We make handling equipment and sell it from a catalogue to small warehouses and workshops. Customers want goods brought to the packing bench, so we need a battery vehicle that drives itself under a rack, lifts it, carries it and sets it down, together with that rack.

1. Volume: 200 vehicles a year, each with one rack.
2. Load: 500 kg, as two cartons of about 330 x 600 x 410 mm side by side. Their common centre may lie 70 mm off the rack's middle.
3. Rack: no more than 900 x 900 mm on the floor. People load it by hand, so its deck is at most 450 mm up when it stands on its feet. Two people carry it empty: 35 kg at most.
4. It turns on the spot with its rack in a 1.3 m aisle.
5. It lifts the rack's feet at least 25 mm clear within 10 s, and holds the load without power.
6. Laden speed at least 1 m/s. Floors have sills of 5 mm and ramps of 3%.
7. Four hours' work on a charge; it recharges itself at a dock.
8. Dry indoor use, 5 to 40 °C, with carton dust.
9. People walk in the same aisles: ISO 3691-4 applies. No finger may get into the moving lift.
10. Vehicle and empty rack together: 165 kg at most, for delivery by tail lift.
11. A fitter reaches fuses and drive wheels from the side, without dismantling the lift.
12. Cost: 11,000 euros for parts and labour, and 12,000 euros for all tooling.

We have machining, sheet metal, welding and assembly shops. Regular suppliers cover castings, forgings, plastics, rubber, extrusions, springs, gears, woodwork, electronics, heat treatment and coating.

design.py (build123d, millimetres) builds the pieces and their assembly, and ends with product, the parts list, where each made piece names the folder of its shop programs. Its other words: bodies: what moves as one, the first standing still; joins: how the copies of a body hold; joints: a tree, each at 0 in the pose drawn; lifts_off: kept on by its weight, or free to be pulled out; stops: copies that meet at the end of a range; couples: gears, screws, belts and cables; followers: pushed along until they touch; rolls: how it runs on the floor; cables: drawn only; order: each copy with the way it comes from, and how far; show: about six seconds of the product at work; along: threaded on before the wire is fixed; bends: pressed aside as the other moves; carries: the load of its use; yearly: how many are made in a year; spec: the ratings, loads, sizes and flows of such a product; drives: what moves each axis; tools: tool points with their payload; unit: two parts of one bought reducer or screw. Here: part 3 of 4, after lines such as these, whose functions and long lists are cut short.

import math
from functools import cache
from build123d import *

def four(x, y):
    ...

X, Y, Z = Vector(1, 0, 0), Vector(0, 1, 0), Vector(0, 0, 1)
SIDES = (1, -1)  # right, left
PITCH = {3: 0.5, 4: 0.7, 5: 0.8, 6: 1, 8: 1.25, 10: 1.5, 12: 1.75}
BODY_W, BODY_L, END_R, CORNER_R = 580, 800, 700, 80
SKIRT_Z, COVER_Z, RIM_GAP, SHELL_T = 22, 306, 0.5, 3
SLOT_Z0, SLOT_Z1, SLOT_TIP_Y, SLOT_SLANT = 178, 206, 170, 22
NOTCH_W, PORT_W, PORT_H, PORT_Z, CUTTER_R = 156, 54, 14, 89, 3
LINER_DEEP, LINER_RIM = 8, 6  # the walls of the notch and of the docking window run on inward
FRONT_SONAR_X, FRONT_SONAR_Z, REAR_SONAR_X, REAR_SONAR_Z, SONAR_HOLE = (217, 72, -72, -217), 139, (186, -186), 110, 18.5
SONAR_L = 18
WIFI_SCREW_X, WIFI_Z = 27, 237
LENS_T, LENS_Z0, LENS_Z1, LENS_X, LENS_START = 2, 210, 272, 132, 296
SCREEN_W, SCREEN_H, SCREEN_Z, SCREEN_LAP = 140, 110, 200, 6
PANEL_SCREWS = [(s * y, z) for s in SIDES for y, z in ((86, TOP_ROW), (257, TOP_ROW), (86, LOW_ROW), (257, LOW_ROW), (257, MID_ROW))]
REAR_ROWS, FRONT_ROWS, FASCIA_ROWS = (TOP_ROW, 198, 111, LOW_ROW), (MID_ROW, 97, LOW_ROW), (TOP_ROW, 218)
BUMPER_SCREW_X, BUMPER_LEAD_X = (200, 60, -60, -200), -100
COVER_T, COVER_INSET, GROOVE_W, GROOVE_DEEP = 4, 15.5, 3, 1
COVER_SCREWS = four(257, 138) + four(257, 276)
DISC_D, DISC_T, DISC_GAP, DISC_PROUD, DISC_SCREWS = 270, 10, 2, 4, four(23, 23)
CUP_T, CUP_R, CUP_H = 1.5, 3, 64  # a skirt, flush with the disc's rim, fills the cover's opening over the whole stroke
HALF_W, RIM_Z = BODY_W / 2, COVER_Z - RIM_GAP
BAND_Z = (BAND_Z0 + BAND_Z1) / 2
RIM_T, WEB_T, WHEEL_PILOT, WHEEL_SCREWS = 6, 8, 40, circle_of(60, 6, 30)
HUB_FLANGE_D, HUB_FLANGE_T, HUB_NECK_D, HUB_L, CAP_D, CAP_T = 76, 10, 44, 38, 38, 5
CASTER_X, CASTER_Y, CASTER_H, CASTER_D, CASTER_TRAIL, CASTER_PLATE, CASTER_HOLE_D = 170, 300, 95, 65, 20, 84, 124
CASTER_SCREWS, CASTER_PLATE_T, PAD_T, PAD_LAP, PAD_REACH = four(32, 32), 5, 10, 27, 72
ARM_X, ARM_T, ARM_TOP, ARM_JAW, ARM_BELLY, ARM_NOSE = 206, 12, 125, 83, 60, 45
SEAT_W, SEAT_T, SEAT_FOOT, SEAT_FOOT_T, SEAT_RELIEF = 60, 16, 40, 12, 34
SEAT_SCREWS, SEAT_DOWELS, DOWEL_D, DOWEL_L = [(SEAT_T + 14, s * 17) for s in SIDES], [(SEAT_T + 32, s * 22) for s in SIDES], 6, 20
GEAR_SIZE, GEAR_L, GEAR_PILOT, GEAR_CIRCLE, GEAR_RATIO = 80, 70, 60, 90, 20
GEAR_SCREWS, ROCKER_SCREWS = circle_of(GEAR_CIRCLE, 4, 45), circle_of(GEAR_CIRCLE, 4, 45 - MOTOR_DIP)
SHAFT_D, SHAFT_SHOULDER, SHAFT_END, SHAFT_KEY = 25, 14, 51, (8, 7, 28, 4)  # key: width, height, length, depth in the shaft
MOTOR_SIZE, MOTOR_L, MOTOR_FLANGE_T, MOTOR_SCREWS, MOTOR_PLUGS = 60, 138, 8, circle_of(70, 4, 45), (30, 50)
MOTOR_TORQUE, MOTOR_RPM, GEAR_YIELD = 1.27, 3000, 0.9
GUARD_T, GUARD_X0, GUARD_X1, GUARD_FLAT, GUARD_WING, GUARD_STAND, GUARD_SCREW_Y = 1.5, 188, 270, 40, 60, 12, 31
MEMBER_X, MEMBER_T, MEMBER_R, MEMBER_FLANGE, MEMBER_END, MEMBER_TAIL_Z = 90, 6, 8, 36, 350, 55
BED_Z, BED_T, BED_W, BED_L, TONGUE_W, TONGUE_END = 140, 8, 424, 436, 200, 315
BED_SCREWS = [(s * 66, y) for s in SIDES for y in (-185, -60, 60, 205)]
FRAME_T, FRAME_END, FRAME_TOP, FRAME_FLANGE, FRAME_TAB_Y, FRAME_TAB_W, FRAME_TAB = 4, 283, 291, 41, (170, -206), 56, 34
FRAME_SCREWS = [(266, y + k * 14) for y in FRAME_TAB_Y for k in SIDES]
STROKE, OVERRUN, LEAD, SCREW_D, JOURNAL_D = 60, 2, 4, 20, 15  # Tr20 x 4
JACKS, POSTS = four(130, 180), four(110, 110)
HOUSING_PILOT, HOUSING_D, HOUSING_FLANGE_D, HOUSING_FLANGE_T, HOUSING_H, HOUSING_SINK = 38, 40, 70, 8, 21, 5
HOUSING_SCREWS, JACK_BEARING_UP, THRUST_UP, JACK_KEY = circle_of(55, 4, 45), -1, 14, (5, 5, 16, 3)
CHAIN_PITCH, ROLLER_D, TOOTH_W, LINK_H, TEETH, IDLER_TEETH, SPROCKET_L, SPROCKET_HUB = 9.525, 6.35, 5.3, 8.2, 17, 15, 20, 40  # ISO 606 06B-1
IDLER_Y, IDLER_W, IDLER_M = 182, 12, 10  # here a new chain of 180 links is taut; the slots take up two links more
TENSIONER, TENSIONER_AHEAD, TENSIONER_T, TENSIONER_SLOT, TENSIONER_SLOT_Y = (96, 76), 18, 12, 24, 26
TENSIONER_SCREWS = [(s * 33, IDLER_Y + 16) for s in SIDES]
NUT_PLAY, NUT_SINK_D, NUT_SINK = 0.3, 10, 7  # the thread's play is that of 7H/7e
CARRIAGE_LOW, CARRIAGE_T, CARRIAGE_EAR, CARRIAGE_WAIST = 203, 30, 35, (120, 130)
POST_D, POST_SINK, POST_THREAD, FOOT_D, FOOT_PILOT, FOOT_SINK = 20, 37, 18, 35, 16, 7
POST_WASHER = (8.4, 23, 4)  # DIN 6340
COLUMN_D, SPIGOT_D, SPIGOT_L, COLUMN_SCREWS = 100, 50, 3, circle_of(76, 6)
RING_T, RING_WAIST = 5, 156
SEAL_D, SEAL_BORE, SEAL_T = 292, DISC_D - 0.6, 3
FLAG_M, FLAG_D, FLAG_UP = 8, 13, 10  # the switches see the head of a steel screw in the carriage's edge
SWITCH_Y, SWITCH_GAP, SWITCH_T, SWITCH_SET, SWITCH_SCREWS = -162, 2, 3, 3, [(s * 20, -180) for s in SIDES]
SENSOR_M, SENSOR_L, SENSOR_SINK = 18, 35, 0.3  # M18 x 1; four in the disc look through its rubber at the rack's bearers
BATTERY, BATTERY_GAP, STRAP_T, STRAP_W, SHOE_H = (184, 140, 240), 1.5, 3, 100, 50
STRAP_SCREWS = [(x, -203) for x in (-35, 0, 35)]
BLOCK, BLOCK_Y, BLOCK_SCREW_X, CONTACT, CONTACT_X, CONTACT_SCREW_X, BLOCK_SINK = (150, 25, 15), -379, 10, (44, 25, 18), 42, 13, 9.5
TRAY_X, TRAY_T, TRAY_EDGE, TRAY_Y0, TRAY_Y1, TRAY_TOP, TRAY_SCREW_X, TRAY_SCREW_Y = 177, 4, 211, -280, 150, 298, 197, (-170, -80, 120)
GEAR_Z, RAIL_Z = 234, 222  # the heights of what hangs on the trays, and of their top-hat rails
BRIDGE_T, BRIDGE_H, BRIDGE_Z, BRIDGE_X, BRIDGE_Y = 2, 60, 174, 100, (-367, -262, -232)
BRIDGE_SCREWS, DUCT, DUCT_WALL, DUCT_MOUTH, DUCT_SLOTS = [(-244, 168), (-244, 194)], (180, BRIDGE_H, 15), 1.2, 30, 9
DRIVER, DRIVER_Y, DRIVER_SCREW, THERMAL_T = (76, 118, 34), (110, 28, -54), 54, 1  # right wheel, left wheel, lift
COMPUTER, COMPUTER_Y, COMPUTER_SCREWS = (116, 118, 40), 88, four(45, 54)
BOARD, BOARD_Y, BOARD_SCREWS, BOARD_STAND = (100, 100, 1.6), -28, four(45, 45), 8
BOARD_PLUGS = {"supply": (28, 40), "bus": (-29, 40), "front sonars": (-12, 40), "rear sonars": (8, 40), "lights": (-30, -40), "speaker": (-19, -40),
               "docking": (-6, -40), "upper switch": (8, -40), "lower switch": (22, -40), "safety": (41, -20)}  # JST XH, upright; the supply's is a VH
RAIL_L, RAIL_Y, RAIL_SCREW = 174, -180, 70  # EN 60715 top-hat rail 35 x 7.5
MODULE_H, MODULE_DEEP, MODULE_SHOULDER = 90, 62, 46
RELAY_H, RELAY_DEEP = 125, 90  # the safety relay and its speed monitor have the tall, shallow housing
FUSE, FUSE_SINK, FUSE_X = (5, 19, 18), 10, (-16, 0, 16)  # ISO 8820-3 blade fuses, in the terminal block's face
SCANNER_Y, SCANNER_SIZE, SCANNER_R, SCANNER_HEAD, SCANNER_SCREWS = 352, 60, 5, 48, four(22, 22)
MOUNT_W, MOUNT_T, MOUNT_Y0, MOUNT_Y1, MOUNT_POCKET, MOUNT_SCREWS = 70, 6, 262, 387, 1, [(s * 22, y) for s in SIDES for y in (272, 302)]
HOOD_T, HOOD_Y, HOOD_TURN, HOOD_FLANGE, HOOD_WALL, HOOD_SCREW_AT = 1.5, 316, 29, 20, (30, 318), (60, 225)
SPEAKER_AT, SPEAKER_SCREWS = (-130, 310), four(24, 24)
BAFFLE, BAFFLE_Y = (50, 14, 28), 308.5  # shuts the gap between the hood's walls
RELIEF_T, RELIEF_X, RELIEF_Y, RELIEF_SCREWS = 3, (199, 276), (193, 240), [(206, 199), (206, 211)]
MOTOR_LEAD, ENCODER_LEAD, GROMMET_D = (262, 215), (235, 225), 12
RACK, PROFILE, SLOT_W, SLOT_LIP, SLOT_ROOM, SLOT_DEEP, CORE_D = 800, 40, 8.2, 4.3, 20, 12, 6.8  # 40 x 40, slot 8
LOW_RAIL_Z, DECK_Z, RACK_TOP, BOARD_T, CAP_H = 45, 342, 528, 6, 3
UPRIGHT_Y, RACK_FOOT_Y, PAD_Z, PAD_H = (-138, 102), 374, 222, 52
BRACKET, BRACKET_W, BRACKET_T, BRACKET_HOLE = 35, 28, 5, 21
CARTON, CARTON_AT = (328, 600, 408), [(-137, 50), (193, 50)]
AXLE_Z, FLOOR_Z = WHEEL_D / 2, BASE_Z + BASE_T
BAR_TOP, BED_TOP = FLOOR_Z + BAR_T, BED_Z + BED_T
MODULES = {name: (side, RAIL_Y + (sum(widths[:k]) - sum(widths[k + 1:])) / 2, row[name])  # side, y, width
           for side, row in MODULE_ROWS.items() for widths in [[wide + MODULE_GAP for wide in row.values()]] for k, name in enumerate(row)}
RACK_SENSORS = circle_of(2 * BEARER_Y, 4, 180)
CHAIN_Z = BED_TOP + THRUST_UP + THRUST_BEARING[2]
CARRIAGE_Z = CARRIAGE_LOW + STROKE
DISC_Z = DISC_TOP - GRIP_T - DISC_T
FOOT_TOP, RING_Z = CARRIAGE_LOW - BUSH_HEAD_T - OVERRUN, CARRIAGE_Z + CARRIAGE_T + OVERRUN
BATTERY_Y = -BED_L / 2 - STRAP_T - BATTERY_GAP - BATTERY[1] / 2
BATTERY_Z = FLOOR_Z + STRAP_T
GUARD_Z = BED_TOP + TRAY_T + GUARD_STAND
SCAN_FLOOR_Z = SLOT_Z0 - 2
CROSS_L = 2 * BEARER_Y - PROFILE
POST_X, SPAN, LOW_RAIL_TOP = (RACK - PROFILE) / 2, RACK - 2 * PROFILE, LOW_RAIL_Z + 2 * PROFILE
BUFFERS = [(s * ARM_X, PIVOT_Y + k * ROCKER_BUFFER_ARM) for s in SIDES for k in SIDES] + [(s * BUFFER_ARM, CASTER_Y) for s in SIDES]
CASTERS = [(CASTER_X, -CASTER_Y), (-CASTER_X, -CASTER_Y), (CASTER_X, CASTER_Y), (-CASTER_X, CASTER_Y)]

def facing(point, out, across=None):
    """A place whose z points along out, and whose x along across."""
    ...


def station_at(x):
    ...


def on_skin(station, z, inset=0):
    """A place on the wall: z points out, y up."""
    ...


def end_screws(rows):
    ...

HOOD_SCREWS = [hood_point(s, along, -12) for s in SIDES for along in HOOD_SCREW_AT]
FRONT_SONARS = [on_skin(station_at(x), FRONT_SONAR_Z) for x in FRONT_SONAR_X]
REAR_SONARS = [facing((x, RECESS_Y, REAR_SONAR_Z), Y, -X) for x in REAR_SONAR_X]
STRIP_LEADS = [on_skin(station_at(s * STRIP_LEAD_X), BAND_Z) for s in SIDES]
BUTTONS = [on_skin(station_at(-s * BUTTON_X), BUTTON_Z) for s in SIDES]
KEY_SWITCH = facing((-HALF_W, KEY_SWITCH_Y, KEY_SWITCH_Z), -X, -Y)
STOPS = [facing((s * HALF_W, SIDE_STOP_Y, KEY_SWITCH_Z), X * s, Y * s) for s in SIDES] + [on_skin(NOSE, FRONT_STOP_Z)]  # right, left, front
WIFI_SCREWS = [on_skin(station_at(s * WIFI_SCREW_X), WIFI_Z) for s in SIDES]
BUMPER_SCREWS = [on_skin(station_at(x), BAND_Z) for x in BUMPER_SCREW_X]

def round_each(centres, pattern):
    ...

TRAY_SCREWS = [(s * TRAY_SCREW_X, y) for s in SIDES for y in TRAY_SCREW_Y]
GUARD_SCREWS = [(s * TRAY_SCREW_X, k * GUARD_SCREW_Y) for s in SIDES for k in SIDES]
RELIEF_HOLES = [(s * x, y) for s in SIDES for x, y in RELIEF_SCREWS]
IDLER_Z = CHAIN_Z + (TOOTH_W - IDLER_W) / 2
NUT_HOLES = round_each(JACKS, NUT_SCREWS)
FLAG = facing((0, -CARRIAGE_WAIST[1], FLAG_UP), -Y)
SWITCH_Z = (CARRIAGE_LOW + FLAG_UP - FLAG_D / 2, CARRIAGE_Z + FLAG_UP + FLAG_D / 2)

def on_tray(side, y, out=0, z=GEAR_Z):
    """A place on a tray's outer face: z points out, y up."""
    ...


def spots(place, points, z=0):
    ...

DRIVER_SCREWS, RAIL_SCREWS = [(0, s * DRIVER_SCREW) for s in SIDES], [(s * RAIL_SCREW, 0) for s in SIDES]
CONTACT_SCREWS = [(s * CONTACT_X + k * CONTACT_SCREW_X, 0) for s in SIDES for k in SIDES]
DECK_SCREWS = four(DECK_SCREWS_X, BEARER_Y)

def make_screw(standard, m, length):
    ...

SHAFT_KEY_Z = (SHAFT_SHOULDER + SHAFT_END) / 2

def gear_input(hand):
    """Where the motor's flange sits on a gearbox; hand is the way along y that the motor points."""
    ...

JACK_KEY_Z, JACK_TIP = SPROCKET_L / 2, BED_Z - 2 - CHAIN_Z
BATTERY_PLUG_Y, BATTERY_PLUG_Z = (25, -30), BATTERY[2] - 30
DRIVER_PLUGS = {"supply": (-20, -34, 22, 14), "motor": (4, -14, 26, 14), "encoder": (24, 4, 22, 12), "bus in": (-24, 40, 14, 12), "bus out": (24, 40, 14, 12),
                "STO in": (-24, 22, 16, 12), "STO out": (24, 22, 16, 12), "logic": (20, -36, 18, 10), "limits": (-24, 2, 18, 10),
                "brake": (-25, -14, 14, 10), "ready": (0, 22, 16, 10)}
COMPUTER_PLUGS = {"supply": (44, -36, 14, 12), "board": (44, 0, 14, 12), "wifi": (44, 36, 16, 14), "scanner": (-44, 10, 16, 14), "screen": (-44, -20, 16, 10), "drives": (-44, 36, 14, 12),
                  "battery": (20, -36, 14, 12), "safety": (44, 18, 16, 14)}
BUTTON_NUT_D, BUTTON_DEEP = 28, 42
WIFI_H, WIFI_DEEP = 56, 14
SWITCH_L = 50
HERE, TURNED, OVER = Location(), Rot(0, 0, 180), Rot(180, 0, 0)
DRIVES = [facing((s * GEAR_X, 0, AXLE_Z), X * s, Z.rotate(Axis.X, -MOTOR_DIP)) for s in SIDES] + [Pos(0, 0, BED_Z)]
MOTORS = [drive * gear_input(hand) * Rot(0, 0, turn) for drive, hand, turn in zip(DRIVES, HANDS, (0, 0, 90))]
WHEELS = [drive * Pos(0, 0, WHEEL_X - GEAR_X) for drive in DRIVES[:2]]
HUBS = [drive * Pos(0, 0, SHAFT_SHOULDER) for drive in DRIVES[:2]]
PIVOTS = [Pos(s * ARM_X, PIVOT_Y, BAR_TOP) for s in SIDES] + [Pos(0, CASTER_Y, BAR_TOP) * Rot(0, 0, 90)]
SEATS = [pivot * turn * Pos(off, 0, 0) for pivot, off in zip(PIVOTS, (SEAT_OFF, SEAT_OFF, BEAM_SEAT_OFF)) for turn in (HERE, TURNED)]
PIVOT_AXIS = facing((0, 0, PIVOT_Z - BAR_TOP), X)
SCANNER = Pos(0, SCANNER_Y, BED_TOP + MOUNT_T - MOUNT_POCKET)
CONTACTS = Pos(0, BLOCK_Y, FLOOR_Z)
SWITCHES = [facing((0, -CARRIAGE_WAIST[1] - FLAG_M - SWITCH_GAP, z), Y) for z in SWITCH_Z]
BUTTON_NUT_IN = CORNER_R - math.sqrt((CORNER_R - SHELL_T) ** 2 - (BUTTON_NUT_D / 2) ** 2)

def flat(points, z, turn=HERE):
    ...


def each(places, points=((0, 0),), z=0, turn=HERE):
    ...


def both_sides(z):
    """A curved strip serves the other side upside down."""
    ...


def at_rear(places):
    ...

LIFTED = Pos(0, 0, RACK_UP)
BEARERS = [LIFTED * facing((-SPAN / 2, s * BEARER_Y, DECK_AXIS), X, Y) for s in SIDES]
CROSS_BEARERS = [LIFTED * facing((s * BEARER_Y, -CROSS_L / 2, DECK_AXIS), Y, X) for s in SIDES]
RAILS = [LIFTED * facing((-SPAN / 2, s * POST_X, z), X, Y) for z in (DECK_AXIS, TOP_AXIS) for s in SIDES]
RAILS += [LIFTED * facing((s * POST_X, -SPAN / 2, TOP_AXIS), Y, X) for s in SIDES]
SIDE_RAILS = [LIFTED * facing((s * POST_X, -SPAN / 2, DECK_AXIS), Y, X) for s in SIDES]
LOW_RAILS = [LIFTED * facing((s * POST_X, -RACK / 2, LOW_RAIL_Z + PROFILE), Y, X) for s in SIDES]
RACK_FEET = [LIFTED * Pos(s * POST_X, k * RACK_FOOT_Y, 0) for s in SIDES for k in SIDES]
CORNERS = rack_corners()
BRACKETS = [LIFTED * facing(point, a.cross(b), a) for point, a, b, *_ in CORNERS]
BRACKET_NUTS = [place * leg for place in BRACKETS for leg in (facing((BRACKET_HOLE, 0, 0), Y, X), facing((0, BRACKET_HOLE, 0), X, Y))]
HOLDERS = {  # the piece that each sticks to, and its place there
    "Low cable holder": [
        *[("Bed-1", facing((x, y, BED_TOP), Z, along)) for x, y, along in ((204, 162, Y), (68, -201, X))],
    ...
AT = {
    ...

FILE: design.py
    "Beam pad": [Pos(0, CASTER_Y, FLOOR_Z) * Rot(0, 0, 90)],
    "Bulkhead": [facing((0, 2 * MEMBER_T - BED_L / 2, FLOOR_Z), -Y, X)],
    "Battery shoe": [Pos(0, BATTERY_Y, FLOOR_Z)],
    "Seat dowel": each([SEATS[k] for k in (0, 3, 4)], SEAT_DOWELS, -DOWEL_L / 2),
    "Pivot seat": SEATS,
    "Seat screw": each(SEATS, SEAT_SCREWS, SEAT_FOOT_T),
    "Pivot bearing outer": [seat * PIVOT_AXIS for seat in SEATS],
    "Pivot bearing inner": [seat * PIVOT_AXIS for seat in SEATS],
    "Pivot pin": [pivot * PIVOT_AXIS for pivot in PIVOTS[:2]],
    "Beam pin": [PIVOTS[2] * PIVOT_AXIS],
    "Beam boss": [PIVOTS[2] * PIVOT_AXIS],
    "Rocker": [facing((s * ARM_X, 0, 0), X, Y) for s in SIDES],
    "Caster beam": [facing((0, CASTER_Y, 0), -Y, X)],
    "Rocker pad": [Pos(*CASTERS[0], CASTER_H), Pos(*CASTERS[1], CASTER_H + PAD_T) * Rot(0, 180, 0)],
    "Beam end pad": [Pos(s * CASTER_X, CASTER_Y, CASTER_H) * Rot(0, 0, 90 * s) for s in SIDES],
    "Caster plate": flat(CASTERS, 0),
    "Caster fork": flat(CASTERS, 0),
    "Caster wheel": [facing((x, y - CASTER_TRAIL, CASTER_D / 2), X) for x, y in CASTERS],
    "Caster screw": flat(round_each(CASTERS, CASTER_SCREWS), CASTER_H - CASTER_PLATE_T, OVER),
    "Gearbox right hand": DRIVES[:1],
    "Gearbox left hand": DRIVES[1:],
    "Gearbox output": DRIVES,
    "Gearbox input": MOTORS,
    "Gearbox screw": each(DRIVES[:2], GEAR_SCREWS, ARM_T),
    "Lift gearbox screw": flat(GEAR_SCREWS, BED_TOP),
    "Servo motor": MOTORS,
    "Servo rotor": MOTORS,
    "Motor screw": each(MOTORS, MOTOR_SCREWS, -MOTOR_FLANGE_T, OVER),
    "Shaft key": each(DRIVES, z=SHAFT_KEY_Z),
    "Wheel hub": HUBS,
    "Hub cap": each(HUBS, z=HUB_L),
    "Hub screw": each(HUBS, z=HUB_L + CAP_T),
    "Wheel core": WHEELS,
    "Tyre": WHEELS,
    "Wheel screw": each(WHEELS, WHEEL_SCREWS, WEB_T / 2),
    "Bed": [Pos(0, 0, BED_Z)],
    "Bed screw": flat(BED_SCREWS, BED_TOP),
    "Rubber buffer": flat(BUFFERS, BED_Z, OVER),
    "Cable plate": both_sides(BED_Z - RELIEF_T / 2),
    "Cable plate screw": flat(RELIEF_HOLES, BED_Z - RELIEF_T, OVER),
    "Motor grommet": each(both_sides(BED_Z - RELIEF_T / 2), [MOTOR_LEAD]),
    "Encoder grommet": each(both_sides(BED_Z - RELIEF_T / 2), [ENCODER_LEAD]),
    "Screw housing": flat(JACKS, BED_TOP),
    "Housing screw": flat(round_each(JACKS, HOUSING_SCREWS), BED_TOP + HOUSING_FLANGE_T),
    "Jack bearing outer": flat(JACKS, BED_TOP + JACK_BEARING_UP),
    "Jack bearing inner": flat(JACKS, BED_TOP + JACK_BEARING_UP),
    "Thrust bearing lower": flat(JACKS, BED_TOP + THRUST_UP),
    "Thrust bearing upper": flat(JACKS, BED_TOP + THRUST_UP + 3),
    "Lead screw": flat(JACKS, CHAIN_Z),
    "Lead nut": flat(JACKS, CARRIAGE_Z),
    "Jack key": flat(JACKS, CHAIN_Z + JACK_KEY_Z),
    "Jack sprocket": flat(JACKS, CHAIN_Z),
    "Jack lock nut": flat(JACKS, BED_TOP + JACK_BEARING_UP, OVER),
    "Motor sprocket": [Pos(0, 0, CHAIN_Z + TOOTH_W) * OVER],
    "Sprocket cap": [Pos(0, 0, CHAIN_Z + TOOTH_W)],
    "Sprocket screw": [Pos(0, 0, BED_Z + SHAFT_END + 1 + CAP_T)],
    "Tensioner plate": [Pos(0, IDLER_Y, BED_TOP)],
    "Tensioner screw": flat(TENSIONER_SCREWS, BED_TOP + TENSIONER_T),
    "Idler spacer": [Pos(0, IDLER_Y, BED_TOP + TENSIONER_T)],
    "Idler race": [Pos(0, IDLER_Y, IDLER_Z)],
    "Idler sprocket": [Pos(0, IDLER_Y, IDLER_Z)],
    "Idler screw": [Pos(0, IDLER_Y, IDLER_Z + IDLER_W)],
    "Chain": [Pos(0, 0, CHAIN_Z)],
    "Post foot": flat(POSTS, BED_TOP),
    "Guide post": flat(POSTS, FOOT_TOP - POST_SINK),
    "Post washer": flat(POSTS, BED_Z, OVER),
    "Post screw": flat(POSTS, BED_Z - POST_WASHER[2], OVER),
    "Carriage": [Pos(0, 0, CARRIAGE_Z)],
    "Guide bush": flat(POSTS, CARRIAGE_Z),
    "Nut screw": flat(NUT_HOLES, CARRIAGE_Z + CARRIAGE_T - NUT_SINK),
    "Flag screw": [Pos(0, 0, CARRIAGE_Z) * FLAG],
    "Lift column": [Pos(0, 0, CARRIAGE_Z + CARRIAGE_T)],
    "Column screw": flat(COLUMN_SCREWS, CARRIAGE_Z, OVER),
    "Lift disc": [Pos(0, 0, DISC_Z)],
    "Disc screw": flat(DISC_SCREWS, DISC_Z + DISC_T),
    "Disc grip": [Pos(0, 0, DISC_Z + DISC_T)],
    "Lift skirt": [Pos(0, 0, DISC_Z)],
    "Rack sensor": flat(RACK_SENSORS, DISC_Z + DISC_T - SENSOR_SINK),
    "Rack sensor nut": flat(RACK_SENSORS, DISC_Z - CUP_T, OVER),
    "Top bush": flat(JACKS, RING_Z + RING_T),
    "Ring plate": [Pos(0, 0, RING_Z)],
    "Ring screw": flat(POSTS, RING_Z + RING_T),
    "Dust seal": [Pos(0, 0, COVER_Z - SEAL_T)],
    "Switch bracket screw": flat(SWITCH_SCREWS, BED_TOP + SWITCH_T),
    "Limit switch": SWITCHES,
    "Switch nut": [facing((0, y, z), way) for y, way in ((SWITCH_Y + SWITCH_T, Y), (SWITCH_Y, -Y)) for z in SWITCH_Z],
    "Battery": [Pos(0, BATTERY_Y, BATTERY_Z)],
    "Battery pad": [Pos(0, BATTERY_Y, BATTERY_Z + BATTERY[2])],
    "Strap screw": flat(STRAP_SCREWS, BED_TOP + STRAP_T),
    "Contact block": [CONTACTS],
    "Block screw": spots(CONTACTS, [(s * BLOCK_SCREW_X, 0) for s in SIDES], BLOCK[2]),
    "Charge contact": spots(CONTACTS, [(s * CONTACT_X, 0) for s in SIDES], BLOCK[2]),
    "Contact screw": each([CONTACTS], CONTACT_SCREWS, BLOCK_SINK, OVER),
    "Terminal screw": spots(CONTACTS, [(s * CONTACT_X, 0) for s in SIDES], BLOCK[2] + CONTACT[2]),
    "Tray screw": flat(TRAY_SCREWS, BED_TOP + TRAY_T),
    "Bridge screw": [facing((s * (TRAY_X - TRAY_T - BRIDGE_T), y, z), X * -s) for s in SIDES for y, z in BRIDGE_SCREWS],
    "Wiring duct": [facing((0, BRIDGE_Y[0] - BRIDGE_T / 2, BRIDGE_Z), -Y, X)],
    "Guard standoff": flat(GUARD_SCREWS, BED_TOP + TRAY_T),
    "Wheel guard": [Pos(0, 0, GUARD_Z), Pos(0, 0, GUARD_Z) * TURNED],
    "Guard screw": flat(GUARD_SCREWS, GUARD_Z + GUARD_T),
    "Thermal pad": [on_tray(1, y) for y in DRIVER_Y],
    "Servo driver": [on_tray(1, y, THERMAL_T) for y in DRIVER_Y],
    "Driver screw": each([on_tray(1, y, THERMAL_T) for y in DRIVER_Y], DRIVER_SCREWS, 3),
    "Computer": [on_tray(-1, COMPUTER_Y)],
    "Computer screw": spots(on_tray(-1, COMPUTER_Y), COMPUTER_SCREWS, 3),
    "Board standoff": spots(on_tray(-1, BOARD_Y), BOARD_SCREWS),
    "IO board": [on_tray(-1, BOARD_Y, BOARD_STAND)],
    "Board screw": spots(on_tray(-1, BOARD_Y, BOARD_STAND), BOARD_SCREWS, BOARD[2]),
    "DIN rail": [on_tray(s, RAIL_Y, z=RAIL_Z) for s in SIDES],
    "DIN rail screw": each([on_tray(s, RAIL_Y, z=RAIL_Z) for s in SIDES], RAIL_SCREWS, 1),
    **{name: [on_tray(side, y, z=RAIL_Z)] for name, (side, y, _) in MODULES.items()},
    "Driver fuse": spots(on_tray(*MODULES["Terminal block"][:2], z=RAIL_Z), [(x, 0) for x in FUSE_X], MODULE_DEEP - FUSE_SINK),

    "Scanner mount": [Pos(0, 0, BED_TOP)],
    "Mount screw": flat(MOUNT_SCREWS, BED_TOP + MOUNT_T),
    "Laser scanner": [SCANNER],
    "Scanner screw": each([SCANNER], SCANNER_SCREWS, MOUNT_POCKET - MOUNT_T, OVER),
    "Hood standoff": flat(HOOD_SCREWS, BED_TOP),
    "Scanner floor": [Pos(0, 0, SCAN_FLOOR_Z)],
    "Scanner hood": [Pos(0, 0, SCAN_FLOOR_Z + HOOD_T)],
    "Baffle": [Pos(0, BAFFLE_Y, SCAN_FLOOR_Z + HOOD_T)],
    "Hood screw": flat(HOOD_SCREWS, SCAN_FLOOR_Z + 2 * HOOD_T),
    "Speaker": [Pos(*SPEAKER_AT, SLOT_Z1 + HOOD_T)],
    "Speaker screw": flat(round_each([SPEAKER_AT], SPEAKER_SCREWS), SLOT_Z1, OVER),
    "Frame screw": flat([(s * x, y) for s in SIDES for x, y in FRAME_SCREWS], FLOOR_Z + FRAME_T),
    "Cover standoff": flat(COVER_SCREWS, FRAME_TOP),
    "Rear shell": [TURNED],
    "Shell screw": [facing((s * HALF_W, y, z), X * s) for s in SIDES for y, z in PANEL_SCREWS] + at_rear(end_screws(REAR_ROWS)) + end_screws(FRONT_ROWS + FASCIA_ROWS),
    "Sonar": FRONT_SONARS + at_rear(REAR_SONARS),
    "Stop button": at_rear(BUTTONS[:1]) + STOPS,
    "Power button": at_rear(BUTTONS[1:]),
    "Key switch": [KEY_SWITCH],
    "Button nut": each(at_rear(BUTTONS), z=-BUTTON_NUT_IN, turn=OVER) + each([KEY_SWITCH, *STOPS[:2]], z=-SHELL_T, turn=OVER) + each(STOPS[2:], z=-SHELL_T - 0.15, turn=OVER),
    "WiFi client": [TURNED],
    "WiFi screw": at_rear(WIFI_SCREWS),
    "Sonar cup": at_rear(both_sides(REAR_SONAR_Z)),
    "Dock liner": [TURNED],
    "Docking receiver": [TURNED],
    "Touch screen": [facing((-HALF_W, 0, SCREEN_Z), -X, -Y)],
    "Bumper screw": each(BUMPER_SCREWS, z=-SHELL_T - 0.01, turn=OVER),
    "Side rub strip": both_sides(BAND_Z),
    "Front rub strip": both_sides(BAND_Z),
    "Rear contact strip": at_rear(both_sides(BAND_Z)),
    "Light lens": both_sides((LENS_Z0 + LENS_Z1) / 2),
    "Light strip": both_sides((LENS_Z0 + LENS_Z1) / 2),
    "Top cover": [Pos(0, 0, COVER_Z)],
    "Cover screw": flat(COVER_SCREWS, COVER_Z + COVER_T),
    "Long post": [LIFTED * Pos(s * POST_X, -POST_X, LOW_RAIL_TOP) for s in SIDES],
    "Short post": [LIFTED * Pos(s * POST_X, POST_X, DECK_Z) for s in SIDES],
    "Upright": [LIFTED * Pos(s * POST_X, y, LOW_RAIL_TOP) for s in SIDES for y in UPRIGHT_Y],
    "Rail": RAILS,
    "Bearer": BEARERS,
    "Cross bearer": CROSS_BEARERS,
    "Deck side rail": SIDE_RAILS,
    "Low rail": LOW_RAILS,
    "Core screw": [rail * end for rails, long in ((BEARERS + RAILS + SIDE_RAILS, SPAN), (CROSS_BEARERS, CROSS_L)) for rail in rails
                   for end in (Pos(0, 0, long + SLOT_LIP), Pos(0, 0, -SLOT_LIP) * OVER)],
    "Corner bracket": BRACKETS,
    "Bracket nut": BRACKET_NUTS,
    "Bracket screw": each(BRACKET_NUTS, z=BRACKET_T),
    "Deck board": [LIFTED * Pos(0, 0, DECK_Z + PROFILE)],
    "Deck nut": spots(LIFTED, DECK_SCREWS, DECK_Z + PROFILE),
    "Deck screw": spots(LIFTED, DECK_SCREWS, DECK_Z + PROFILE + BOARD_T),
    "Post cap": spots(LIFTED, four(POST_X, POST_X), RACK_TOP) + each([LIFTED], [(s * POST_X, POST_X) for s in SIDES], DECK_Z, OVER),
    "Low rail cap": [rail * end for rail in LOW_RAILS for end in (Pos(0, 0, RACK), OVER)],
    "Levelling foot": RACK_FEET,
    "Foot pad": RACK_FEET,
    "Foot slot nut": each(RACK_FEET, z=LOW_RAIL_Z, turn=Rot(0, 0, 90) * OVER),
    "Foot lock nut": each(RACK_FEET, z=LOW_RAIL_Z, turn=OVER),
    "Post pad": [LIFTED * Pos(s * POST_X, y, PAD_Z) * Rot(0, 0, 45 - 45 * s) for s in SIDES for y in (-POST_X, *UPRIGHT_Y)],
    "Rail pad": [LIFTED * Pos(s * (SPAN - 1) / 2, 0, LOW_RAIL_Z) for s in SIDES],
    "Carton": spots(LIFTED, CARTON_AT, DECK_Z + PROFILE + BOARD_T),
    **{name: [HERE] for name in ("Right side member", "Left side member", "Switch bracket", "Battery strap", "Power tray", "Signal tray", "Right side frame",
                                 "Left side frame", "Right side panel", "Left side panel", "Front panel", "Fascia", "Safety edge", "Harness bridge")},
}

CAP, BUTTON, SUNK = "ISO4762", "ISO7380", "ISO10642"
SCREWS = {
    "Seat screw": (CAP, 10, 30), "Caster screw": (CAP, 8, 16), "Gearbox screw": (CAP, 8, 25), "Lift gearbox screw": (CAP, 8, 20), "Motor screw": (CAP, 5, 16),
    "Hub screw": (CAP, 8, 20), "Wheel screw": (CAP, 6, 16), "Bed screw": (CAP, 6, 14), "Housing screw": (CAP, 6, 16), "Sprocket screw": (CAP, 8, 20),
    "Tensioner screw": (BUTTON, 8, 20), "Idler screw": (CAP, IDLER_M, 30), "Post screw": (CAP, 8, 40), "Nut screw": (CAP, 5, 30), "Column screw": (CAP, 8, 50),
    "Disc screw": (SUNK, 8, 30), "Ring screw": (BUTTON, 8, 20), "Switch bracket screw": (CAP, 5, 10), "Strap screw": (CAP, 5, 10), "Block screw": (CAP, 5, 20),
    "Contact screw": (CAP, 5, 16), "Terminal screw": (CAP, 5, 10), "Tray screw": (CAP, 5, 10), "Guard screw": (BUTTON, 4, 8), "Driver screw": (BUTTON, 4, 8),
    "Computer screw": (BUTTON, 4, 8), "Board screw": (CAP, 3, 6), "DIN rail screw": (BUTTON, 4, 6), "Mount screw": (CAP, 5, 12), "Scanner screw": (BUTTON, 4, 12),
    "Hood screw": (BUTTON, 4, 8), "Speaker screw": (BUTTON, 4, 8), "Frame screw": (CAP, 6, 10), "Shell screw": (BUTTON, 4, 8), "WiFi screw": (BUTTON, 4, 8),
    "Bumper screw": (BUTTON, 4, 8), "Cover screw": (SUNK, 4, 12), "Core screw": (BUTTON, 8, 20), "Bracket screw": (BUTTON, 6, 16), "Deck screw": (SUNK, 6, 16),
    "Hatch screw": (BUTTON, 4, 8), "Cable plate screw": (BUTTON, 4, 8), "Flag screw": (CAP, FLAG_M, 12), "Bridge screw": (BUTTON, 4, 6),
}


def placed(name, piece=None):
    return [place * (piece or make_screw(*SCREWS[name])) for place in AT[name]]


# ---- Cables. A socket is a place whose z points the way that its cable leaves.


def driver(k, socket, x=0):
    return AT["Servo driver"][k] * Pos(*DRIVER_PLUGS[socket][:2], DRIVER[2] + 8) * Pos(x, 0)


def computer(socket):
    return AT["Computer"][0] * Pos(*COMPUTER_PLUGS[socket][:2], COMPUTER[2] + 8)


def board(socket):
    return AT["IO board"][0] * Pos(*BOARD_PLUGS[socket], BOARD[2] + 7)


def terminal(module, row, x):
    return AT[module][0] * Pos(x, row, MODULE_SHOULDER)


def motor(k, plug):
    return MOTORS[k] * facing((MOTOR_SIZE / 2 + 12, 0, -MOTOR_PLUGS[plug]), X)


def battery(side, plug, y=0):
    return AT["Battery"][0] * facing((side * (BATTERY[0] / 2 + 10), BATTERY_PLUG_Y[plug] + y, BATTERY_PLUG_Z), X * side)


def behind(name, k, deep, x=0):
    return AT[name][k] * Pos(x, 0, -deep) * OVER


def rear_sonar(k, x):
    return AT["Sonar"][4 + k] * facing((x, 3, 2 - SONAR_L), Y)


def light(k, station):
    return AT["Light strip"][k] * on_skin(station_at(station), 0, SHELL_T + LENS_T + 3) * OVER


def corners_of(start, moves, end):
    """Each move runs along one axis: to the coordinate given, or else to that of the end."""
    points = [start.position]
    for move in moves.split():
        k = "xyz".index(move[0])
        points.append(Vector(*[(float(move[1:]) if move[1:] else tuple(end.position)[k]) if i == k else v for i, v in enumerate(points[-1])]))
    return [*points[:-1], end.position]


def cable(d, colour, start, moves, end, on="chassis", carried=1):
    """From socket to socket, with bends of 3.2 diameters' radius. The body that it begins on carries so many of its bends; behind a rocker the next one hangs free."""
    points = corners_of(start, moves, end)
    ways = [(b - a).normalized() for a, b in zip(points, points[1:])]
    through = [(points[0], ways[0])]
    for corner, before, after in zip(points[1:], ways, ways[1:]):
        for point, way in ((corner - before * (3.2 * d), before), (corner + after * (3.2 * d), after)):
            if (point - through[-1][0]).length > 0.5:
                through.append((point, way))
    through.append((points[-1], ways[-1]))
    if on.endswith("rocker"):
        del through[3:5]
    return {"d": d, "finish": f"{colour} rubber", "through": [[on if k <= 2 * carried else "chassis", [round(v, 2) for v in p], [round(v, 3) for v in way]] for k, (p, way) in enumerate(through)]}


UP, DOWN, LOWEST = MODULE_H / 2 - 11, 11 - MODULE_H / 2, 12 - RELAY_H / 2  # rows of terminals; the tall housings have one more at each end
SCANNER_LEADS = [SCANNER * facing((x, -SCANNER_SIZE / 2, 12), -Y) for x in (-8, 8)]
CHARGE_LUGS = [place * Pos(0, 0, 5) for place in AT["Terminal screw"]]
# The sockets on the rear shell face along it, clear of the battery.
WIFI_SOCKET = facing((-44, SHELL_T + WIFI_DEEP - 3 - BODY_L / 2, WIFI_Z), -X)
DOCKING_LEAD = facing((-20, SHELL_T + LINER_DEEP + 4 - BODY_L / 2, PORT_Z + PORT_H / 2 + LINER_RIM), Z)
EDGE_LEAD = on_skin(station_at(BUMPER_LEAD_X), BAND_Z) * OVER
REAR_LEADS = each(at_rear(STRIP_LEADS), turn=OVER)
CABLES = [
    # 48 V: battery, main fuse, contactor, fused terminal block, drivers
    cable(5, "red", battery(1, 0), "x158 y z302 x240 z x", terminal("Main fuse", UP, 0)),
    cable(5, "red", terminal("Main fuse", DOWN, 0), "x246 y x", terminal("Contactor", DOWN, -12)),
    cable(5, "red", terminal("Contactor", UP, 12), "x240 y x", terminal("Terminal block", UP, 0)),
    cable(5, "black", battery(1, 1), "x220 z y-272 x260 y x", terminal("Terminal block", DOWN, -18)),
    cable(7, "black", driver(2, "supply"), "x252 y x", terminal("Terminal block", DOWN, 0)),
    cable(7, "black", driver(1, "supply"), "x254 z246 y-58 z y x", terminal("Terminal block", DOWN, 18)),
    cable(7, "black", driver(0, "supply"), "x254 z y x", terminal("Terminal block", UP, 18)),
    # The precharge relay bridges the contactor
    cable(3, "red", terminal("Control fuse", UP, 4), "x238 y x", terminal("Precharge relay", UP, 0)),
    cable(3, "red", terminal("Precharge relay", DOWN, 4), "x240 z168 x268 z236 x246 z x", terminal("Contactor", UP, -12)),
    # Charging contacts and power button, to the battery's management board, and its bus to the computer
    cable(5, "red", CHARGE_LUGS[0], "z112 x-118 y z x", battery(-1, 1, -9)),
    cable(5, "black", CHARGE_LUGS[1], "z100 x-118 y z x", battery(-1, 1, 9)),
    cable(3, "grey", behind("Power button", 0, BUTTON_DEEP), "y-296 z224 x-126 y z x", battery(-1, 0, -9)),
    cable(4, "violet", battery(-1, 0, 9), "x-166 z216 y-286 x-256 z250 y z x", computer("battery")),
    # Each motor: phases with brake, and encoder. The wheels' encoders go to the speed monitor first, and on to their drivers
    cable(7, "orange", motor(0, 0), "x262 y215 z168 y z x", driver(0, "motor"), "right rocker"),
    cable(5, "green", motor(0, 1), "x235 y225 z160 y260 x-228 y88 z222 y-64 x-262 z y x", terminal("Speed monitor", DOWN, -6), "right rocker"),
    cable(7, "orange", motor(1, 0), "x-262 y215 z168 y260 x252 y z x", driver(1, "motor"), "left rocker"),
    cable(5, "green", motor(1, 1), "x-235 y225 z160 y86 x-268 z222 y-64 z y x", terminal("Speed monitor", DOWN, 6), "left rocker"),
    cable(5, "green", terminal("Speed monitor", UP, 6), "x-242 z296 y50 z y168 x-180 z154 y248 x180 y168 z x236 y x", driver(0, "encoder")),
    cable(5, "green", terminal("Speed monitor", UP, -6), "x-254 y152 x-208 z162 y254 x206 y106 x240 z y x", driver(1, "encoder")),
    cable(7, "orange", motor(2, 0), "x-76 y244 x274 z172 y z x", driver(2, "motor")),
    cable(5, "green", motor(2, 1), "x-76 z72 y248 z112 x204 z156 y124 x246 z y x", driver(2, "encoder")),
    # The brakes' supply goes from the brake relay through each driver's brake contact; the key switch feeds the wheels' brake pairs behind those
    cable(3, "white", terminal("Brake relay", UP, 6), "x240 y z x", driver(2, "brake")),
    cable(3, "white", terminal("Brake relay", UP, 0), "x246 y-28 z y x", driver(1, "brake")),
    cable(3, "white", terminal("Brake relay", UP, -6), "x234 z284 y20 z262 y z x", driver(0, "brake")),
    cable(3, "white", behind("Key switch", 0, BUTTON_DEEP, -4), "x-216 y162 z168 y244 x232 y z x", driver(0, "motor", 9)),
    cable(3, "white", driver(0, "motor", -9), "x234 y x", driver(1, "motor", 9)),
    # The converters, fed through the control fuse from ahead of the contactor, and what they feed
    cable(5, "red", terminal("Contactor", DOWN, 0), "x244 z150 y z x", terminal("Control fuse", DOWN, 0)),
    cable(3, "red", terminal("Control fuse", UP, -4), "x234 y-300 x126 y-374 z200 x-124 z228 y-292 x-234 z y x", terminal("Converter 24 V", UP, 26)),
    cable(3, "black", terminal("Terminal block", UP, -18), "x234 z288 x182 y-302 z260 x130 y-378 z200 x-128 z232 y-288 x-238 z y x", terminal("Converter 24 V", UP, 16)),
    cable(4, "black", terminal("Converter 24 V", UP, -10), "x-236 y x", terminal("Converter 12 V", UP, 0)),
    cable(4, "black", terminal("Converter 12 V", DOWN, 0), "x-240 z142 x-268 z170 y-22 x-238 y z x", computer("supply")),
    cable(4, "black", terminal("Converter 24 V", DOWN, -24), "x-240 z160 x-270 z196 y-88 x-222 y z x", board("supply")),
    cable(4, "black", terminal("Converter 24 V", DOWN, -8), "x-240 y x", terminal("Safety relay", DOWN, 19)),
    cable(4, "black", terminal("Converter 24 V", DOWN, 8), "x-242 y-336 z154 x-132 y-374 x150 y-310 x236 y z x", terminal("Brake relay", DOWN, -4)),
    cable(3, "black", terminal("Converter 24 V", DOWN, 24), "x-236 y-342 z148 x-130 y-374 x150 y-310 x238 y-96 z170 y z x", driver(2, "logic", -4)),
    cable(3, "black", driver(2, "logic", 4), "x258 y x", driver(1, "logic", -4)),
    cable(3, "black", driver(1, "logic", 4), "x250 y96 x230 y x", driver(0, "logic", -4)),
    # The safety circuit's inputs: stop buttons, edge and strips, scanner, key switch, speed monitor, the drivers' ready contacts and the rack sensors, each set in series
    cable(4, "yellow", behind("Stop button", 0, BUTTON_DEEP), "y-300 z298 x140 y-378 z272 x-138 y-316 z244 x-184 z288 y x-236 z x", terminal("Safety relay", UP, 18)),
    # The right, front and left stop buttons lie in one line, which the relay's terminals put in series with the rear one
    cable(3, "yellow", behind("Stop button", 1, BUTTON_DEEP), "x236 z y330 x y", behind("Stop button", 3, BUTTON_DEEP, -4)),
    cable(3, "yellow", behind("Stop button", 3, BUTTON_DEEP, 4), "y330 x-190 y z x", behind("Stop button", 2, BUTTON_DEEP) * Pos(0, 7)),
    cable(3, "yellow", behind("Stop button", 2, BUTTON_DEEP) * Pos(0, -3), "x-238 y180 x-266 y z x", terminal("Safety relay", -LOWEST, -6)),
    cable(3, "yellow", EDGE_LEAD, "y-64 z100 y-228 z134 x-194 y-258 x-234 z y x", terminal("Safety relay", LOWEST, 18)),
    cable(3, "yellow", REAR_LEADS[1] * Pos(0, 2), "y-376 z124 x z y", REAR_LEADS[0] * Pos(0, -2)),
    cable(3, "yellow", REAR_LEADS[0] * Pos(0, 2), "y-368 z144 y-346 x-216 y x-236 z x", terminal("Safety relay", LOWEST, 9)),
    cable(4, "yellow", SCANNER_LEADS[0], "y276 z212 x-180 y178 z x-260 y x", terminal("Safety relay", UP, -18)),
    cable(3, "yellow", behind("Key switch", 0, BUTTON_DEEP, 4), "x-230 y136 x-250 y-80 z168 y z x", terminal("Safety relay", DOWN, 4)),
    cable(3, "yellow", terminal("Speed monitor", LOWEST, 6), "x-234 y x", terminal("Safety relay", LOWEST, -9)),
    cable(3, "yellow", driver(0, "ready", -4), "x246 y x", driver(1, "ready", 4)),
    cable(3, "yellow", driver(1, "ready", -4), "x242 y x", driver(2, "ready", 4)),
    cable(3, "yellow", driver(2, "ready", -4), "x230 z166 x204 y-312 x150 y-374 x-120 y-346 x-254 y x", terminal("Safety relay", LOWEST, 0)),
    cable(3, "yellow", behind("Rack sensor", 0, SENSOR_L), "z322 y-60 x y z", behind("Rack sensor", 1, SENSOR_L, -3), "lift", 5),
    cable(3, "yellow", behind("Rack sensor", 1, SENSOR_L, 3), "z322 x60 y x z", behind("Rack sensor", 2, SENSOR_L, -3), "lift", 5),
    cable(3, "yellow", behind("Rack sensor", 2, SENSOR_L, 3), "z322 y56 x y z", behind("Rack sensor", 3, SENSOR_L, 3), "lift", 5),
    cable(3, "yellow", behind("Rack sensor", 3, SENSOR_L, -3), "z322 x-60 y20 x-127 z226 x-168 z302 x-200 y-24 x-234 z276 y z x", terminal("Safety relay", UP, -11), "lift", 4),
    # Its outputs: STO with quick stop, contactor with mirror contact, precharge, brakes, and signals
    cable(5, "yellow", terminal("Safety relay", UP, -4), "x-254 y-300 z220 x-124 y-342 z186 y-376 x136 z258 y-310 z292 x202 y-162 x240 y z x", driver(2, "STO in")),
    cable(5, "yellow", driver(2, "STO out"), "x236 y x", driver(1, "STO in")),
    cable(5, "yellow", driver(1, "STO out"), "x236 y x", driver(0, "STO in")),
    cable(4, "yellow", terminal("Safety relay", UP, 11), "x-240 y-178 z288 x-190 y-344 z172 x-122 y-374 x148 y-324 x256 z y x", terminal("Contactor", UP, 0)),
    cable(3, "yellow", terminal("Contactor", DOWN, 12), "x234 z168 y z x", terminal("Precharge relay", DOWN, -4)),
    cable(4, "yellow", terminal("Safety relay", UP, 4), "x-248 y-302 z226 x-130 y-374 z160 x150 y-312 x204 y x236 z x", terminal("Brake relay", DOWN, 4)),
    cable(3, "grey", terminal("Safety relay", DOWN, -19), "x-238 z168 y z x", board("safety")),
    cable(3, "grey", terminal("Safety relay", DOWN, -11), "x-242 z168 y z x", board("lower switch")),
    cable(3, "grey", terminal("Safety relay", DOWN, -4), "x-246 z168 y-56 z y x", board("upper switch")),
    # The limit switches, to the lift's driver, and both their signals on to the safety relay
    cable(3, "grey", behind("Limit switch", 0, SWITCH_L), "y-200 z162 x104 y-220 x160 z140 x250 y-192 z y x", driver(2, "limits", -4)),
    cable(3, "grey", behind("Limit switch", 1, SWITCH_L), "y-204 z162 x100 y-225 x160 z140 x228 z180 y x248 z x", driver(2, "limits", 4)),
    cable(3, "yellow", driver(2, "limits", -7.5), "x230 z270 y-298 x146 y-372 z193 x-118 y-350 x-210 y-296 x-264 z y x", terminal("Safety relay", -LOWEST, 0)),
    # CAN, network and USB
    cable(4, "violet", computer("drives"), "x-276 z172 y268 x268 y z x", driver(0, "bus out")),
    cable(4, "violet", driver(0, "bus in"), "x236 y x", driver(1, "bus out")),
    cable(4, "violet", driver(1, "bus in"), "x236 y x", driver(2, "bus out")),
    cable(4, "violet", computer("board"), "x-242 y z x", board("bus")),
    cable(4, "blue", computer("safety"), "x-242 z216 y-88 x-214 z160 x-242 y z x", terminal("Safety relay", DOWN, 11)),
    cable(4, "blue", SCANNER_LEADS[1], "y272 z218 x-242 z276 y104 z y x", computer("scanner")),
    cable(4, "blue", WIFI_SOCKET, "x-100 y-346 z y-310 x-272 y x", computer("wifi")),
    cable(4, "black", behind("Touch screen", 0, 16, -20), "x-244 z172 y z x", computer("screen")),
    # Sensors, lights and speaker, to the IO board
    cable(3, "grey", behind("Sonar", 0, SONAR_L, -2), "y324 x y", behind("Sonar", 1, SONAR_L, -2)),
    cable(3, "grey", behind("Sonar", 1, SONAR_L, 2), "y360 x y", behind("Sonar", 2, SONAR_L, -2)),
    cable(3, "grey", behind("Sonar", 2, SONAR_L, 2), "y332 x y", behind("Sonar", 3, SONAR_L, -2)),
    cable(3, "grey", behind("Sonar", 3, SONAR_L, 2), "y250 z160 y152 z180 y z x", board("front sonars")),
    cable(3, "grey", rear_sonar(1, 0), "z130 x140 y-376 x-140 y x z", rear_sonar(0, 2)),
    cable(3, "grey", rear_sonar(0, -2), "z176 x-230 y-78 z228 y z x", board("rear sonars")),
    cable(3, "grey", DOCKING_LEAD, "z118 x-98 y-352 z138 x-156 y-326 z180 x-232 y-82 z218 x-212 y z x", board("docking")),
    cable(4, "grey", light(0, 160), "y356 x y", light(1, 160)),
    cable(4, "grey", light(1, 200), "y308 z270 x-234 z226 y z x", board("lights")),
    cable(3, "grey", AT["Speaker"][0] * Pos(0, 0, 30), "z276 x-248 y x-222 z x", board("speaker")),
]


# ---- Names of copies, for the lists in product

# Screws that turn, shake, or clamp only thin metal get thread lock. Its liquid cracks ABS, so those in the shells come with a nylon patch.
LOCKED = [f"{name} screw" for name in ("Caster", "Gearbox", "Lift gearbox", "Motor", "Hub", "Wheel", "Bed", "Sprocket", "Flag", "Idler", "Ring", "Tray", "Strap", "Switch bracket",
                                       "Frame", "Guard", "Hood", "Driver", "Computer", "DIN rail", "Block", "Contact", "Hatch", "Cable plate", "Core", "Bracket", "Bridge")]
PATCHED = ["Shell screw", "WiFi screw", "Bumper screw"]


def called(name):
    return name + ", thread lock" * (name in LOCKED) + ", nylon lock patch" * (name in PATCHED)


def piece_of(copy):
    return copy.rpartition("-")[0].partition(",")[0]


def every(*names):
    return [f"{called(name)}-{k + 1}" for name in names for k in range(len(AT[name]))]


def share(k, of, *names):
    """The k-th of so many equal shares of each piece's copies."""
    return [copy for name in names for copy in every(name)[k * len(AT[name]) // of:(k + 1) * len(AT[name]) // of]]


def pairs(first, second, how):
    """Joins each of first's copies to its share of second's."""
    return [[copy, second[k * len(second) // len(first)], how] for k, copy in enumerate(first)]


def axis_of(copy, axis=Z):
    place = AT[piece_of(copy)][int(copy.rpartition("-")[2]) - 1]
    return tuple(round(v, 4) + 0.0 for v in (place * Pos(axis)).position - place.position)


def put(copies, way=Z, travel=40):
    return [{"put": copies, "from": list(way), "travel": travel}]


def fit(copies, travel=None, axis=Z):
    """Steps that bring copies in, each along its own axis; a screw comes as far as it is long."""
    ways = {}
    for copy in copies:
        ways.setdefault(axis_of(copy, axis), []).append(copy)
    return [step for way, some in ways.items() for step in put(some, way, travel or SCREWS[piece_of(some[0])][2] + 1)]


def group(name, first, steps, way=Z, travel=40):
    return [{"group": name, "steps": [{"put": first}, *steps]}, *put(["@" + name], way, travel)]


def holders_on(host, y0=-BODY_L, y1=BODY_L):
    """A piece's cable holders between two lengths of the vehicle."""
    return [copy for name, holders in HOLDERS.items() for copy, (on, place) in zip(every(name), holders) if piece_of(on) == host and y0 < place.position.Y < y1]


def stick_holders(host, **between):
    return [step for copy in holders_on(host, **between) for step in fit([copy], 15)]


def made(name, material, finish, **more):
    return {name: {"folder": name.lower().replace(" ", "_"), "material": material, "finish": finish, **more}}


def thread(d, start, end, male=False, pitch=None):
    return {"male": male, "d": d, "pitch": pitch or PITCH[d], "from": list(start), "to": list(end)}


def bought(name, sold_as, finish, grams, material="steel", threads=(), **more):
    return {name: {"bought": sold_as, "finish": finish, "material": material, "grams": grams, **({"threads": list(threads)} if threads else {}), **more}}


def tapped_at(places, d, z0, z1):
    return [thread(d, (p * Pos(0, 0, z0)).position, (p * Pos(0, 0, z1)).position) for p in places]


def standoff(name, m, length, stud):
    threads = [thread(m, (0, 0, 0), (0, 0, -stud), True), thread(m, (0, 0, length), (0, 0, length - min(length - 1, 10)))]
    return bought(name, f"hexagon standoff M{m} x {length:g}, male and female", "zinc steel", round(length * m * m / 60, 1), threads=threads)


def gearbox(name, hand):
    threads = tapped_at(flat(GEAR_SCREWS, 0), 8, 0, -16) + tapped_at(spots(gear_input(hand), MOTOR_SCREWS), 5, 0, 12)
    return bought(name, GEARBOX, "#2456a0 paint", 2000, "aluminium", threads)


def hinge(name, on, at, axis, **more):
    return {"name": name, "type": "hinge", "on": on, "moves": name, "at": list(at), "axis": list(axis), **more}


GEARBOX = "right-angle gearbox 20:1, frame 80, 60 N m, with lip seal and taper roller output bearings for 3 kN at 40 mm from the flange"
SERVO = "brushless servo motor 48 V 400 W, 1.27 N m at 3000 rpm, with safety-rated sin/cos encoder (SIL 2) and spring brake 1.5 N m"
CASTER = "twin-wheel swivel caster 65 mm, polyurethane, 200 kg"
JACK = "lead screw Tr20x4 with machined journal and bronze flange nut"
IDLER = "idler sprocket 06B-1, 15 teeth, on a ball bearing with bore 10"
THRUST = "thrust ball bearing 51102"
FOOT = "levelling foot M8 x 40 with rubber pad"
STEEL, DARK, YELLOW, BLACK, ALU = "mild steel S235", "dark grey paint", "#f0d018 paint", "black paint", "aluminium"
ARMS, HAND_NAMES = ("right rocker", "left rocker", "caster beam"), ("right", "left")
CASTER_NAMES = ("rear right", "rear left", "front right", "front left")
GEARBOXES, ARM_COPIES, PADS = every("Gearbox right hand", "Gearbox left hand"), every("Rocker", "Caster beam"), every("Rocker pad", "Beam end pad")
PINS = every("Pivot pin", "Beam pin")
RACK_PIECES = ("Long post", "Short post", "Upright", "Rail", "Bearer", "Cross bearer", "Deck side rail", "Low rail", "Core screw", "Corner bracket", "Bracket nut", "Bracket screw", "Deck board", "Deck nut",
               "Deck screw", "Post cap", "Low rail cap", "Levelling foot", "Foot pad", "Foot slot nut", "Foot lock nut", "Post pad", "Rail pad", "Carton")
LEGS = [copy for k in (0, 1) for copy in share(k, 2, "Long post", "Upright")]
WHEEL_TORQUE = MOTOR_TORQUE * GEAR_RATIO * GEAR_YIELD
SHAFT_TURNS = MOTOR_RPM / GEAR_RATIO / 60  # a second
LIFT_FORCE = WHEEL_TORQUE * 0.9 * 0.35 * 2 * math.pi / (LEAD / 1000)  # through chain and screws


def caster_steps(k):
    return put(share(k, 4, "Caster plate", "Caster fork", "Caster wheel"), -Z) + fit(share(k, 4, "Caster screw"))


def seat_steps(k):
    steps = fit([PINS[k]], 70, -Z)
    for seat in (2 * k, 2 * k + 1):
        out = Vector(axis_of(f"Pivot seat-{seat + 1}", X))
        steps += group(f"seat {seat + 1}", share(seat, 6, "Pivot seat"), put(share(seat, 6, "Pivot bearing outer", "Pivot bearing inner"), -out, 14), out, 14)
    return steps


def gearmotor_steps(k):
    steps = fit(share(k, 3, "Servo motor", "Servo rotor"), 32, -Z) + fit(share(k, 3, "Motor screw")) + fit(share(k, 3, "Shaft key"), 10, X)
    return group(f"gearmotor {k + 1}", [GEARBOXES[k], *share(k, 3, "Gearbox output", "Gearbox input")], steps, axis_of(GEARBOXES[k], -Z), SHAFT_END + 2)


def rocker_steps(k):
    out = X * SIDES[k]
    steps = put([PADS[k]], -Y) + seat_steps(k) + caster_steps(k) + gearmotor_steps(k) + fit(share(k, 2, "Gearbox screw"))
    steps += put(share(k, 2, "Wheel hub"), out) + put(share(k, 2, "Hub cap"), out) + fit(share(k, 2, "Hub screw"))
    steps += group(f"wheel {k + 1}", share(k, 2, "Wheel core"), [{"put": share(k, 2, "Tyre"), "in_place": "poured"}], out, 50) + fit(share(k, 2, "Wheel screw"))
    return group(ARMS[k], [ARM_COPIES[k]], steps, Z, 160)


def bed_steps():
    """The posts float in their holes: with the bed on a flat table the carriage lines them up, and only then are their screws tightened."""
    steps = stick_holders("Bed") + gearmotor_steps(2) + fit(every("Lift gearbox screw")) + put(every("Motor sprocket")) + put(every("Sprocket cap")) + fit(every("Sprocket screw"))
    for k in range(4):
        steps += group(f"housing {k + 1}", share(k, 4, "Screw housing"), put(share(k, 4, "Jack bearing outer", "Jack bearing inner"), -Z, 15))
    steps += fit(every("Housing screw"))
    for k in range(4):
        steps += put(share(k, 4, "Thrust bearing lower", "Thrust bearing upper"), Z, 12)
        steps += group(f"jack {k + 1}", share(k, 4, "Lead screw", "Lead nut"), put(share(k, 4, "Jack key"), X, 8) + put(share(k, 4, "Jack sprocket"), -Z, 55))
    steps += fit(every("Jack lock nut"), 12) + put(every("Post foot")) + put(every("Guide post"))
    steps += group("carriage", every("Carriage"), put(every("Guide bush"), -Z, 32) + put(every("Lift column")) + fit(every("Column screw")) + fit(every("Flag screw")) + stick_holders("Carriage"), Z, 45)
    steps += fit(every("Post washer"), 5) + fit(every("Post screw")) + fit(every("Rubber buffer"), 8)
    steps += put(every("Cable plate"), -Z, 10) + fit(every("Cable plate screw")) + put(every("Motor grommet", "Encoder grommet"), Z, 8)
    return group("lift bed", every("Bed"), steps, Z, 120) + fit(every("Bed screw"))


def nuts_in(profile_copy, under_deck=None):
    """The slot nuts of the corner brackets that sit in one profile."""
    return [f"Bracket nut-{2 * k + leg + 1}" for k, (point, _, _, *hosts) in enumerate(CORNERS) for leg in (0, 1)
            if hosts[leg] == profile_copy and under_deck in (None, point[2] <= DECK_Z)]


def rail_steps(copy, nuts, way, travel):
    k = every("Bearer", "Rail", "Deck side rail", "Cross bearer").index(copy)
    steps = (put(nuts, axis_of(copy), SPAN) if nuts else []) + fit(every("Core screw")[2 * k:2 * k + 2])
    return group(copy.lower(), [copy], steps, way, travel)


def rack_steps():
    steps = [step for k in (1, 0) for step in rail_steps(f"Bearer-{k + 1}", share(k, 2, "Deck nut"), Y, 500)]
    steps += [step for copy in every("Cross bearer") for step in rail_steps(copy, [], -X, 510)] + put(["Deck side rail-2"], Y, 500)
    steps += put(nuts_in("Deck side rail-1") + nuts_in("Deck side rail-2"), Y, SPAN) + fit(every("Core screw")[16:20])
    steps += put(every("Long post", "Short post"), Z, 260) + rail_steps("Rail-1", [], Z, 190) + rail_steps("Rail-2", [], Z, 190)
    steps += put(every("Deck board"), Z, 150) + fit(every("Deck screw"))
    steps += put([nut for copy in every("Long post", "Short post") for nut in nuts_in(copy, False)], Z, 75)
    for copy in every("Rail")[2:]:
        steps += rail_steps(copy, nuts_in(copy), Z, 45)
    steps += put([nut for copy in every("Long post") for nut in nuts_in(copy, True)], -Z, 210)
    for copy in every("Upright"):
        steps += group(copy.lower(), [copy], put(nuts_in(copy), Z, 210), -Z)
    for k, copy in enumerate(every("Low rail")):
        steps += group(copy.lower(), [copy], put(nuts_in(copy) + share(k, 2, "Foot slot nut"), Y, RACK), -Z)
    screws = every("Bracket screw")
    crosswise = [screw for k, screw in enumerate(screws) if CORNERS[k // 2][1].X]
    steps += fit(every("Corner bracket"), 12, (X + Y).normalized()) + fit(crosswise, 40) + fit([screw for screw in screws if screw not in crosswise], 40)
    steps += fit(every("Post cap", "Low rail cap"), 10)
    for k in range(4):
        steps += group(f"foot {k + 1}", share(k, 4, "Levelling foot", "Foot pad"), put(share(k, 4, "Foot lock nut"), Z, 20), -Z, 15)
    steps += fit(every("Post pad"), 10, -(X + Y).normalized()) + put(["Rail pad-1"], -X, 10) + put(["Rail pad-2"], X, 10)
    return group("rack", ["Deck side rail-1"], steps, Z, 350) + put(every("Carton"), Z, 150)


def electric_steps():
    inner = 10  # the holder ahead of this faces the carriage, and is stuck on before its tray goes in
    steps = put(every("Power tray")) + [{"group": "signal tray", "steps": [{"put": every("Signal tray")}, *stick_holders("Signal tray", y0=inner)]},
                                        {"put": ["@signal tray"], "path": [[0, 0, 6], [-140, 0, 0]]}]
    steps += fit(every("Tray screw")) + fit(every("Guard standoff"), 12) + put(every("Wheel guard")) + fit(every("Guard screw"))
    steps += group("bridge", every("Harness bridge"), fit(every("Wiring duct"), 10), -Y, 60) + fit(every("Bridge screw"))
    steps += stick_holders("Power tray") + stick_holders("Signal tray", y1=inner)
    steps += fit(every("Thermal pad", "Computer", "Board standoff", "DIN rail"), 10) + fit(every("Servo driver"), 20) + [{"put": every("IO board"), "path": [[-3, 0, 0], [0, 0, 120]]}]
    for name in ("Driver screw", "Computer screw", "Board screw", "DIN rail screw"):
        steps += fit(every(name))
    steps += [step for name in MODULES for step in fit(every(name), 12)] + fit(every("Driver fuse"), 12)
    steps += group("charging block", every("Contact block"), put(every("Charge contact")) + fit(every("Contact screw")) + fit(every("Terminal screw"))) + fit(every("Block screw"))
    steps += put(every("Battery"), Z, 125) + put(every("Battery pad")) + put(every("Battery strap")) + fit(every("Strap screw"))
    steps += group("scanner", every("Scanner mount"), put(every("Laser scanner")) + fit(every("Scanner screw"))) + fit(every("Mount screw"))
    return steps + fit(every("Hood standoff"), 8)


def cover_steps():
    frames, past_wheel = ("Right side frame", "Left side frame"), 130
    steps = [step for name, s in zip(frames, SIDES) for step in group(name.lower(), every(name), stick_holders(name, y1=past_wheel), X * s, 70)]
    steps += fit(every("Frame screw"), FRAME_TOP) + fit(every("Cover standoff"), 8)
    over_scanner = [[0, 0, 48], [0, 260, 0]]
    steps += [{"put": every("Scanner floor"), "path": over_scanner}, *put(every("Baffle")),
              {"group": "hood", "steps": [{"put": every("Scanner hood")}, *put(every("Speaker")), *fit(every("Speaker screw"))]},
              {"put": ["@hood"], "path": over_scanner}, *fit(every("Hood screw"))]
    steps += [step for name in frames for step in stick_holders(name, y0=past_wheel)]
    rear = put(every("Sonar cup", "Dock liner"), Y, 20) + fit(every("Sonar")[4:] + ["Stop button-1", "Power button-1"], 45) + fit(every("Button nut")[:2], 42)
    rear += put(every("WiFi client", "Docking receiver"), Y, 20) + fit(every("WiFi screw")) + stick_holders("Rear shell")
    rear += put(["Rear contact strip-1"], (-0.7, -0.7, 0), 10) + put(["Rear contact strip-2"], (0.7, -0.7, 0), 10)
    steps += group("rear end", every("Rear shell"), rear, -Y, 140)
    front = fit(every("Sonar")[:4], 28) + put(every("Safety edge"), Y, 20) + fit(every("Bumper screw")) + put(["Front rub strip-1"], X, 10) + put(["Front rub strip-2"], -X, 10)
    steps += group("front end", every("Front panel"), front, Y, 140)
    steps += group("fascia", every("Fascia"), put(every("Light lens"), -Y, 20) + put(every("Light strip"), -Y, 20) + fit(["Stop button-4"], 45) + fit(["Button nut-6"], 42), Y, 140)
    steps += group("right side", every("Right side panel"), put(["Side rub strip-1", "Stop button-2"], X, 45) + fit(["Button nut-4"], 42), X, 45)
    steps += group("left side", every("Left side panel"), put(["Side rub strip-2", "Touch screen-1", "Key switch-1", "Stop button-3"], -X, 45) + fit(["Button nut-3", "Button nut-5"], 42), -X, 45)
    # The rack sensors' lead is clipped in and plugged before the cover comes down over the disc.
    disc = put(every("Lift skirt"), -Z, 10) + put(every("Rack sensor"), -Z, 70) + put(every("Rack sensor nut"), -Z, 70) + put(every("Disc grip"), Z, 10)
    steps += fit(every("Shell screw")) + group("disc", every("Lift disc"), disc, Z, 70) + fit(every("Disc screw"))
    return steps + group("top", every("Top cover"), put(every("Dust seal"), -Z, 10), Z, 75) + fit(every("Cover screw"))
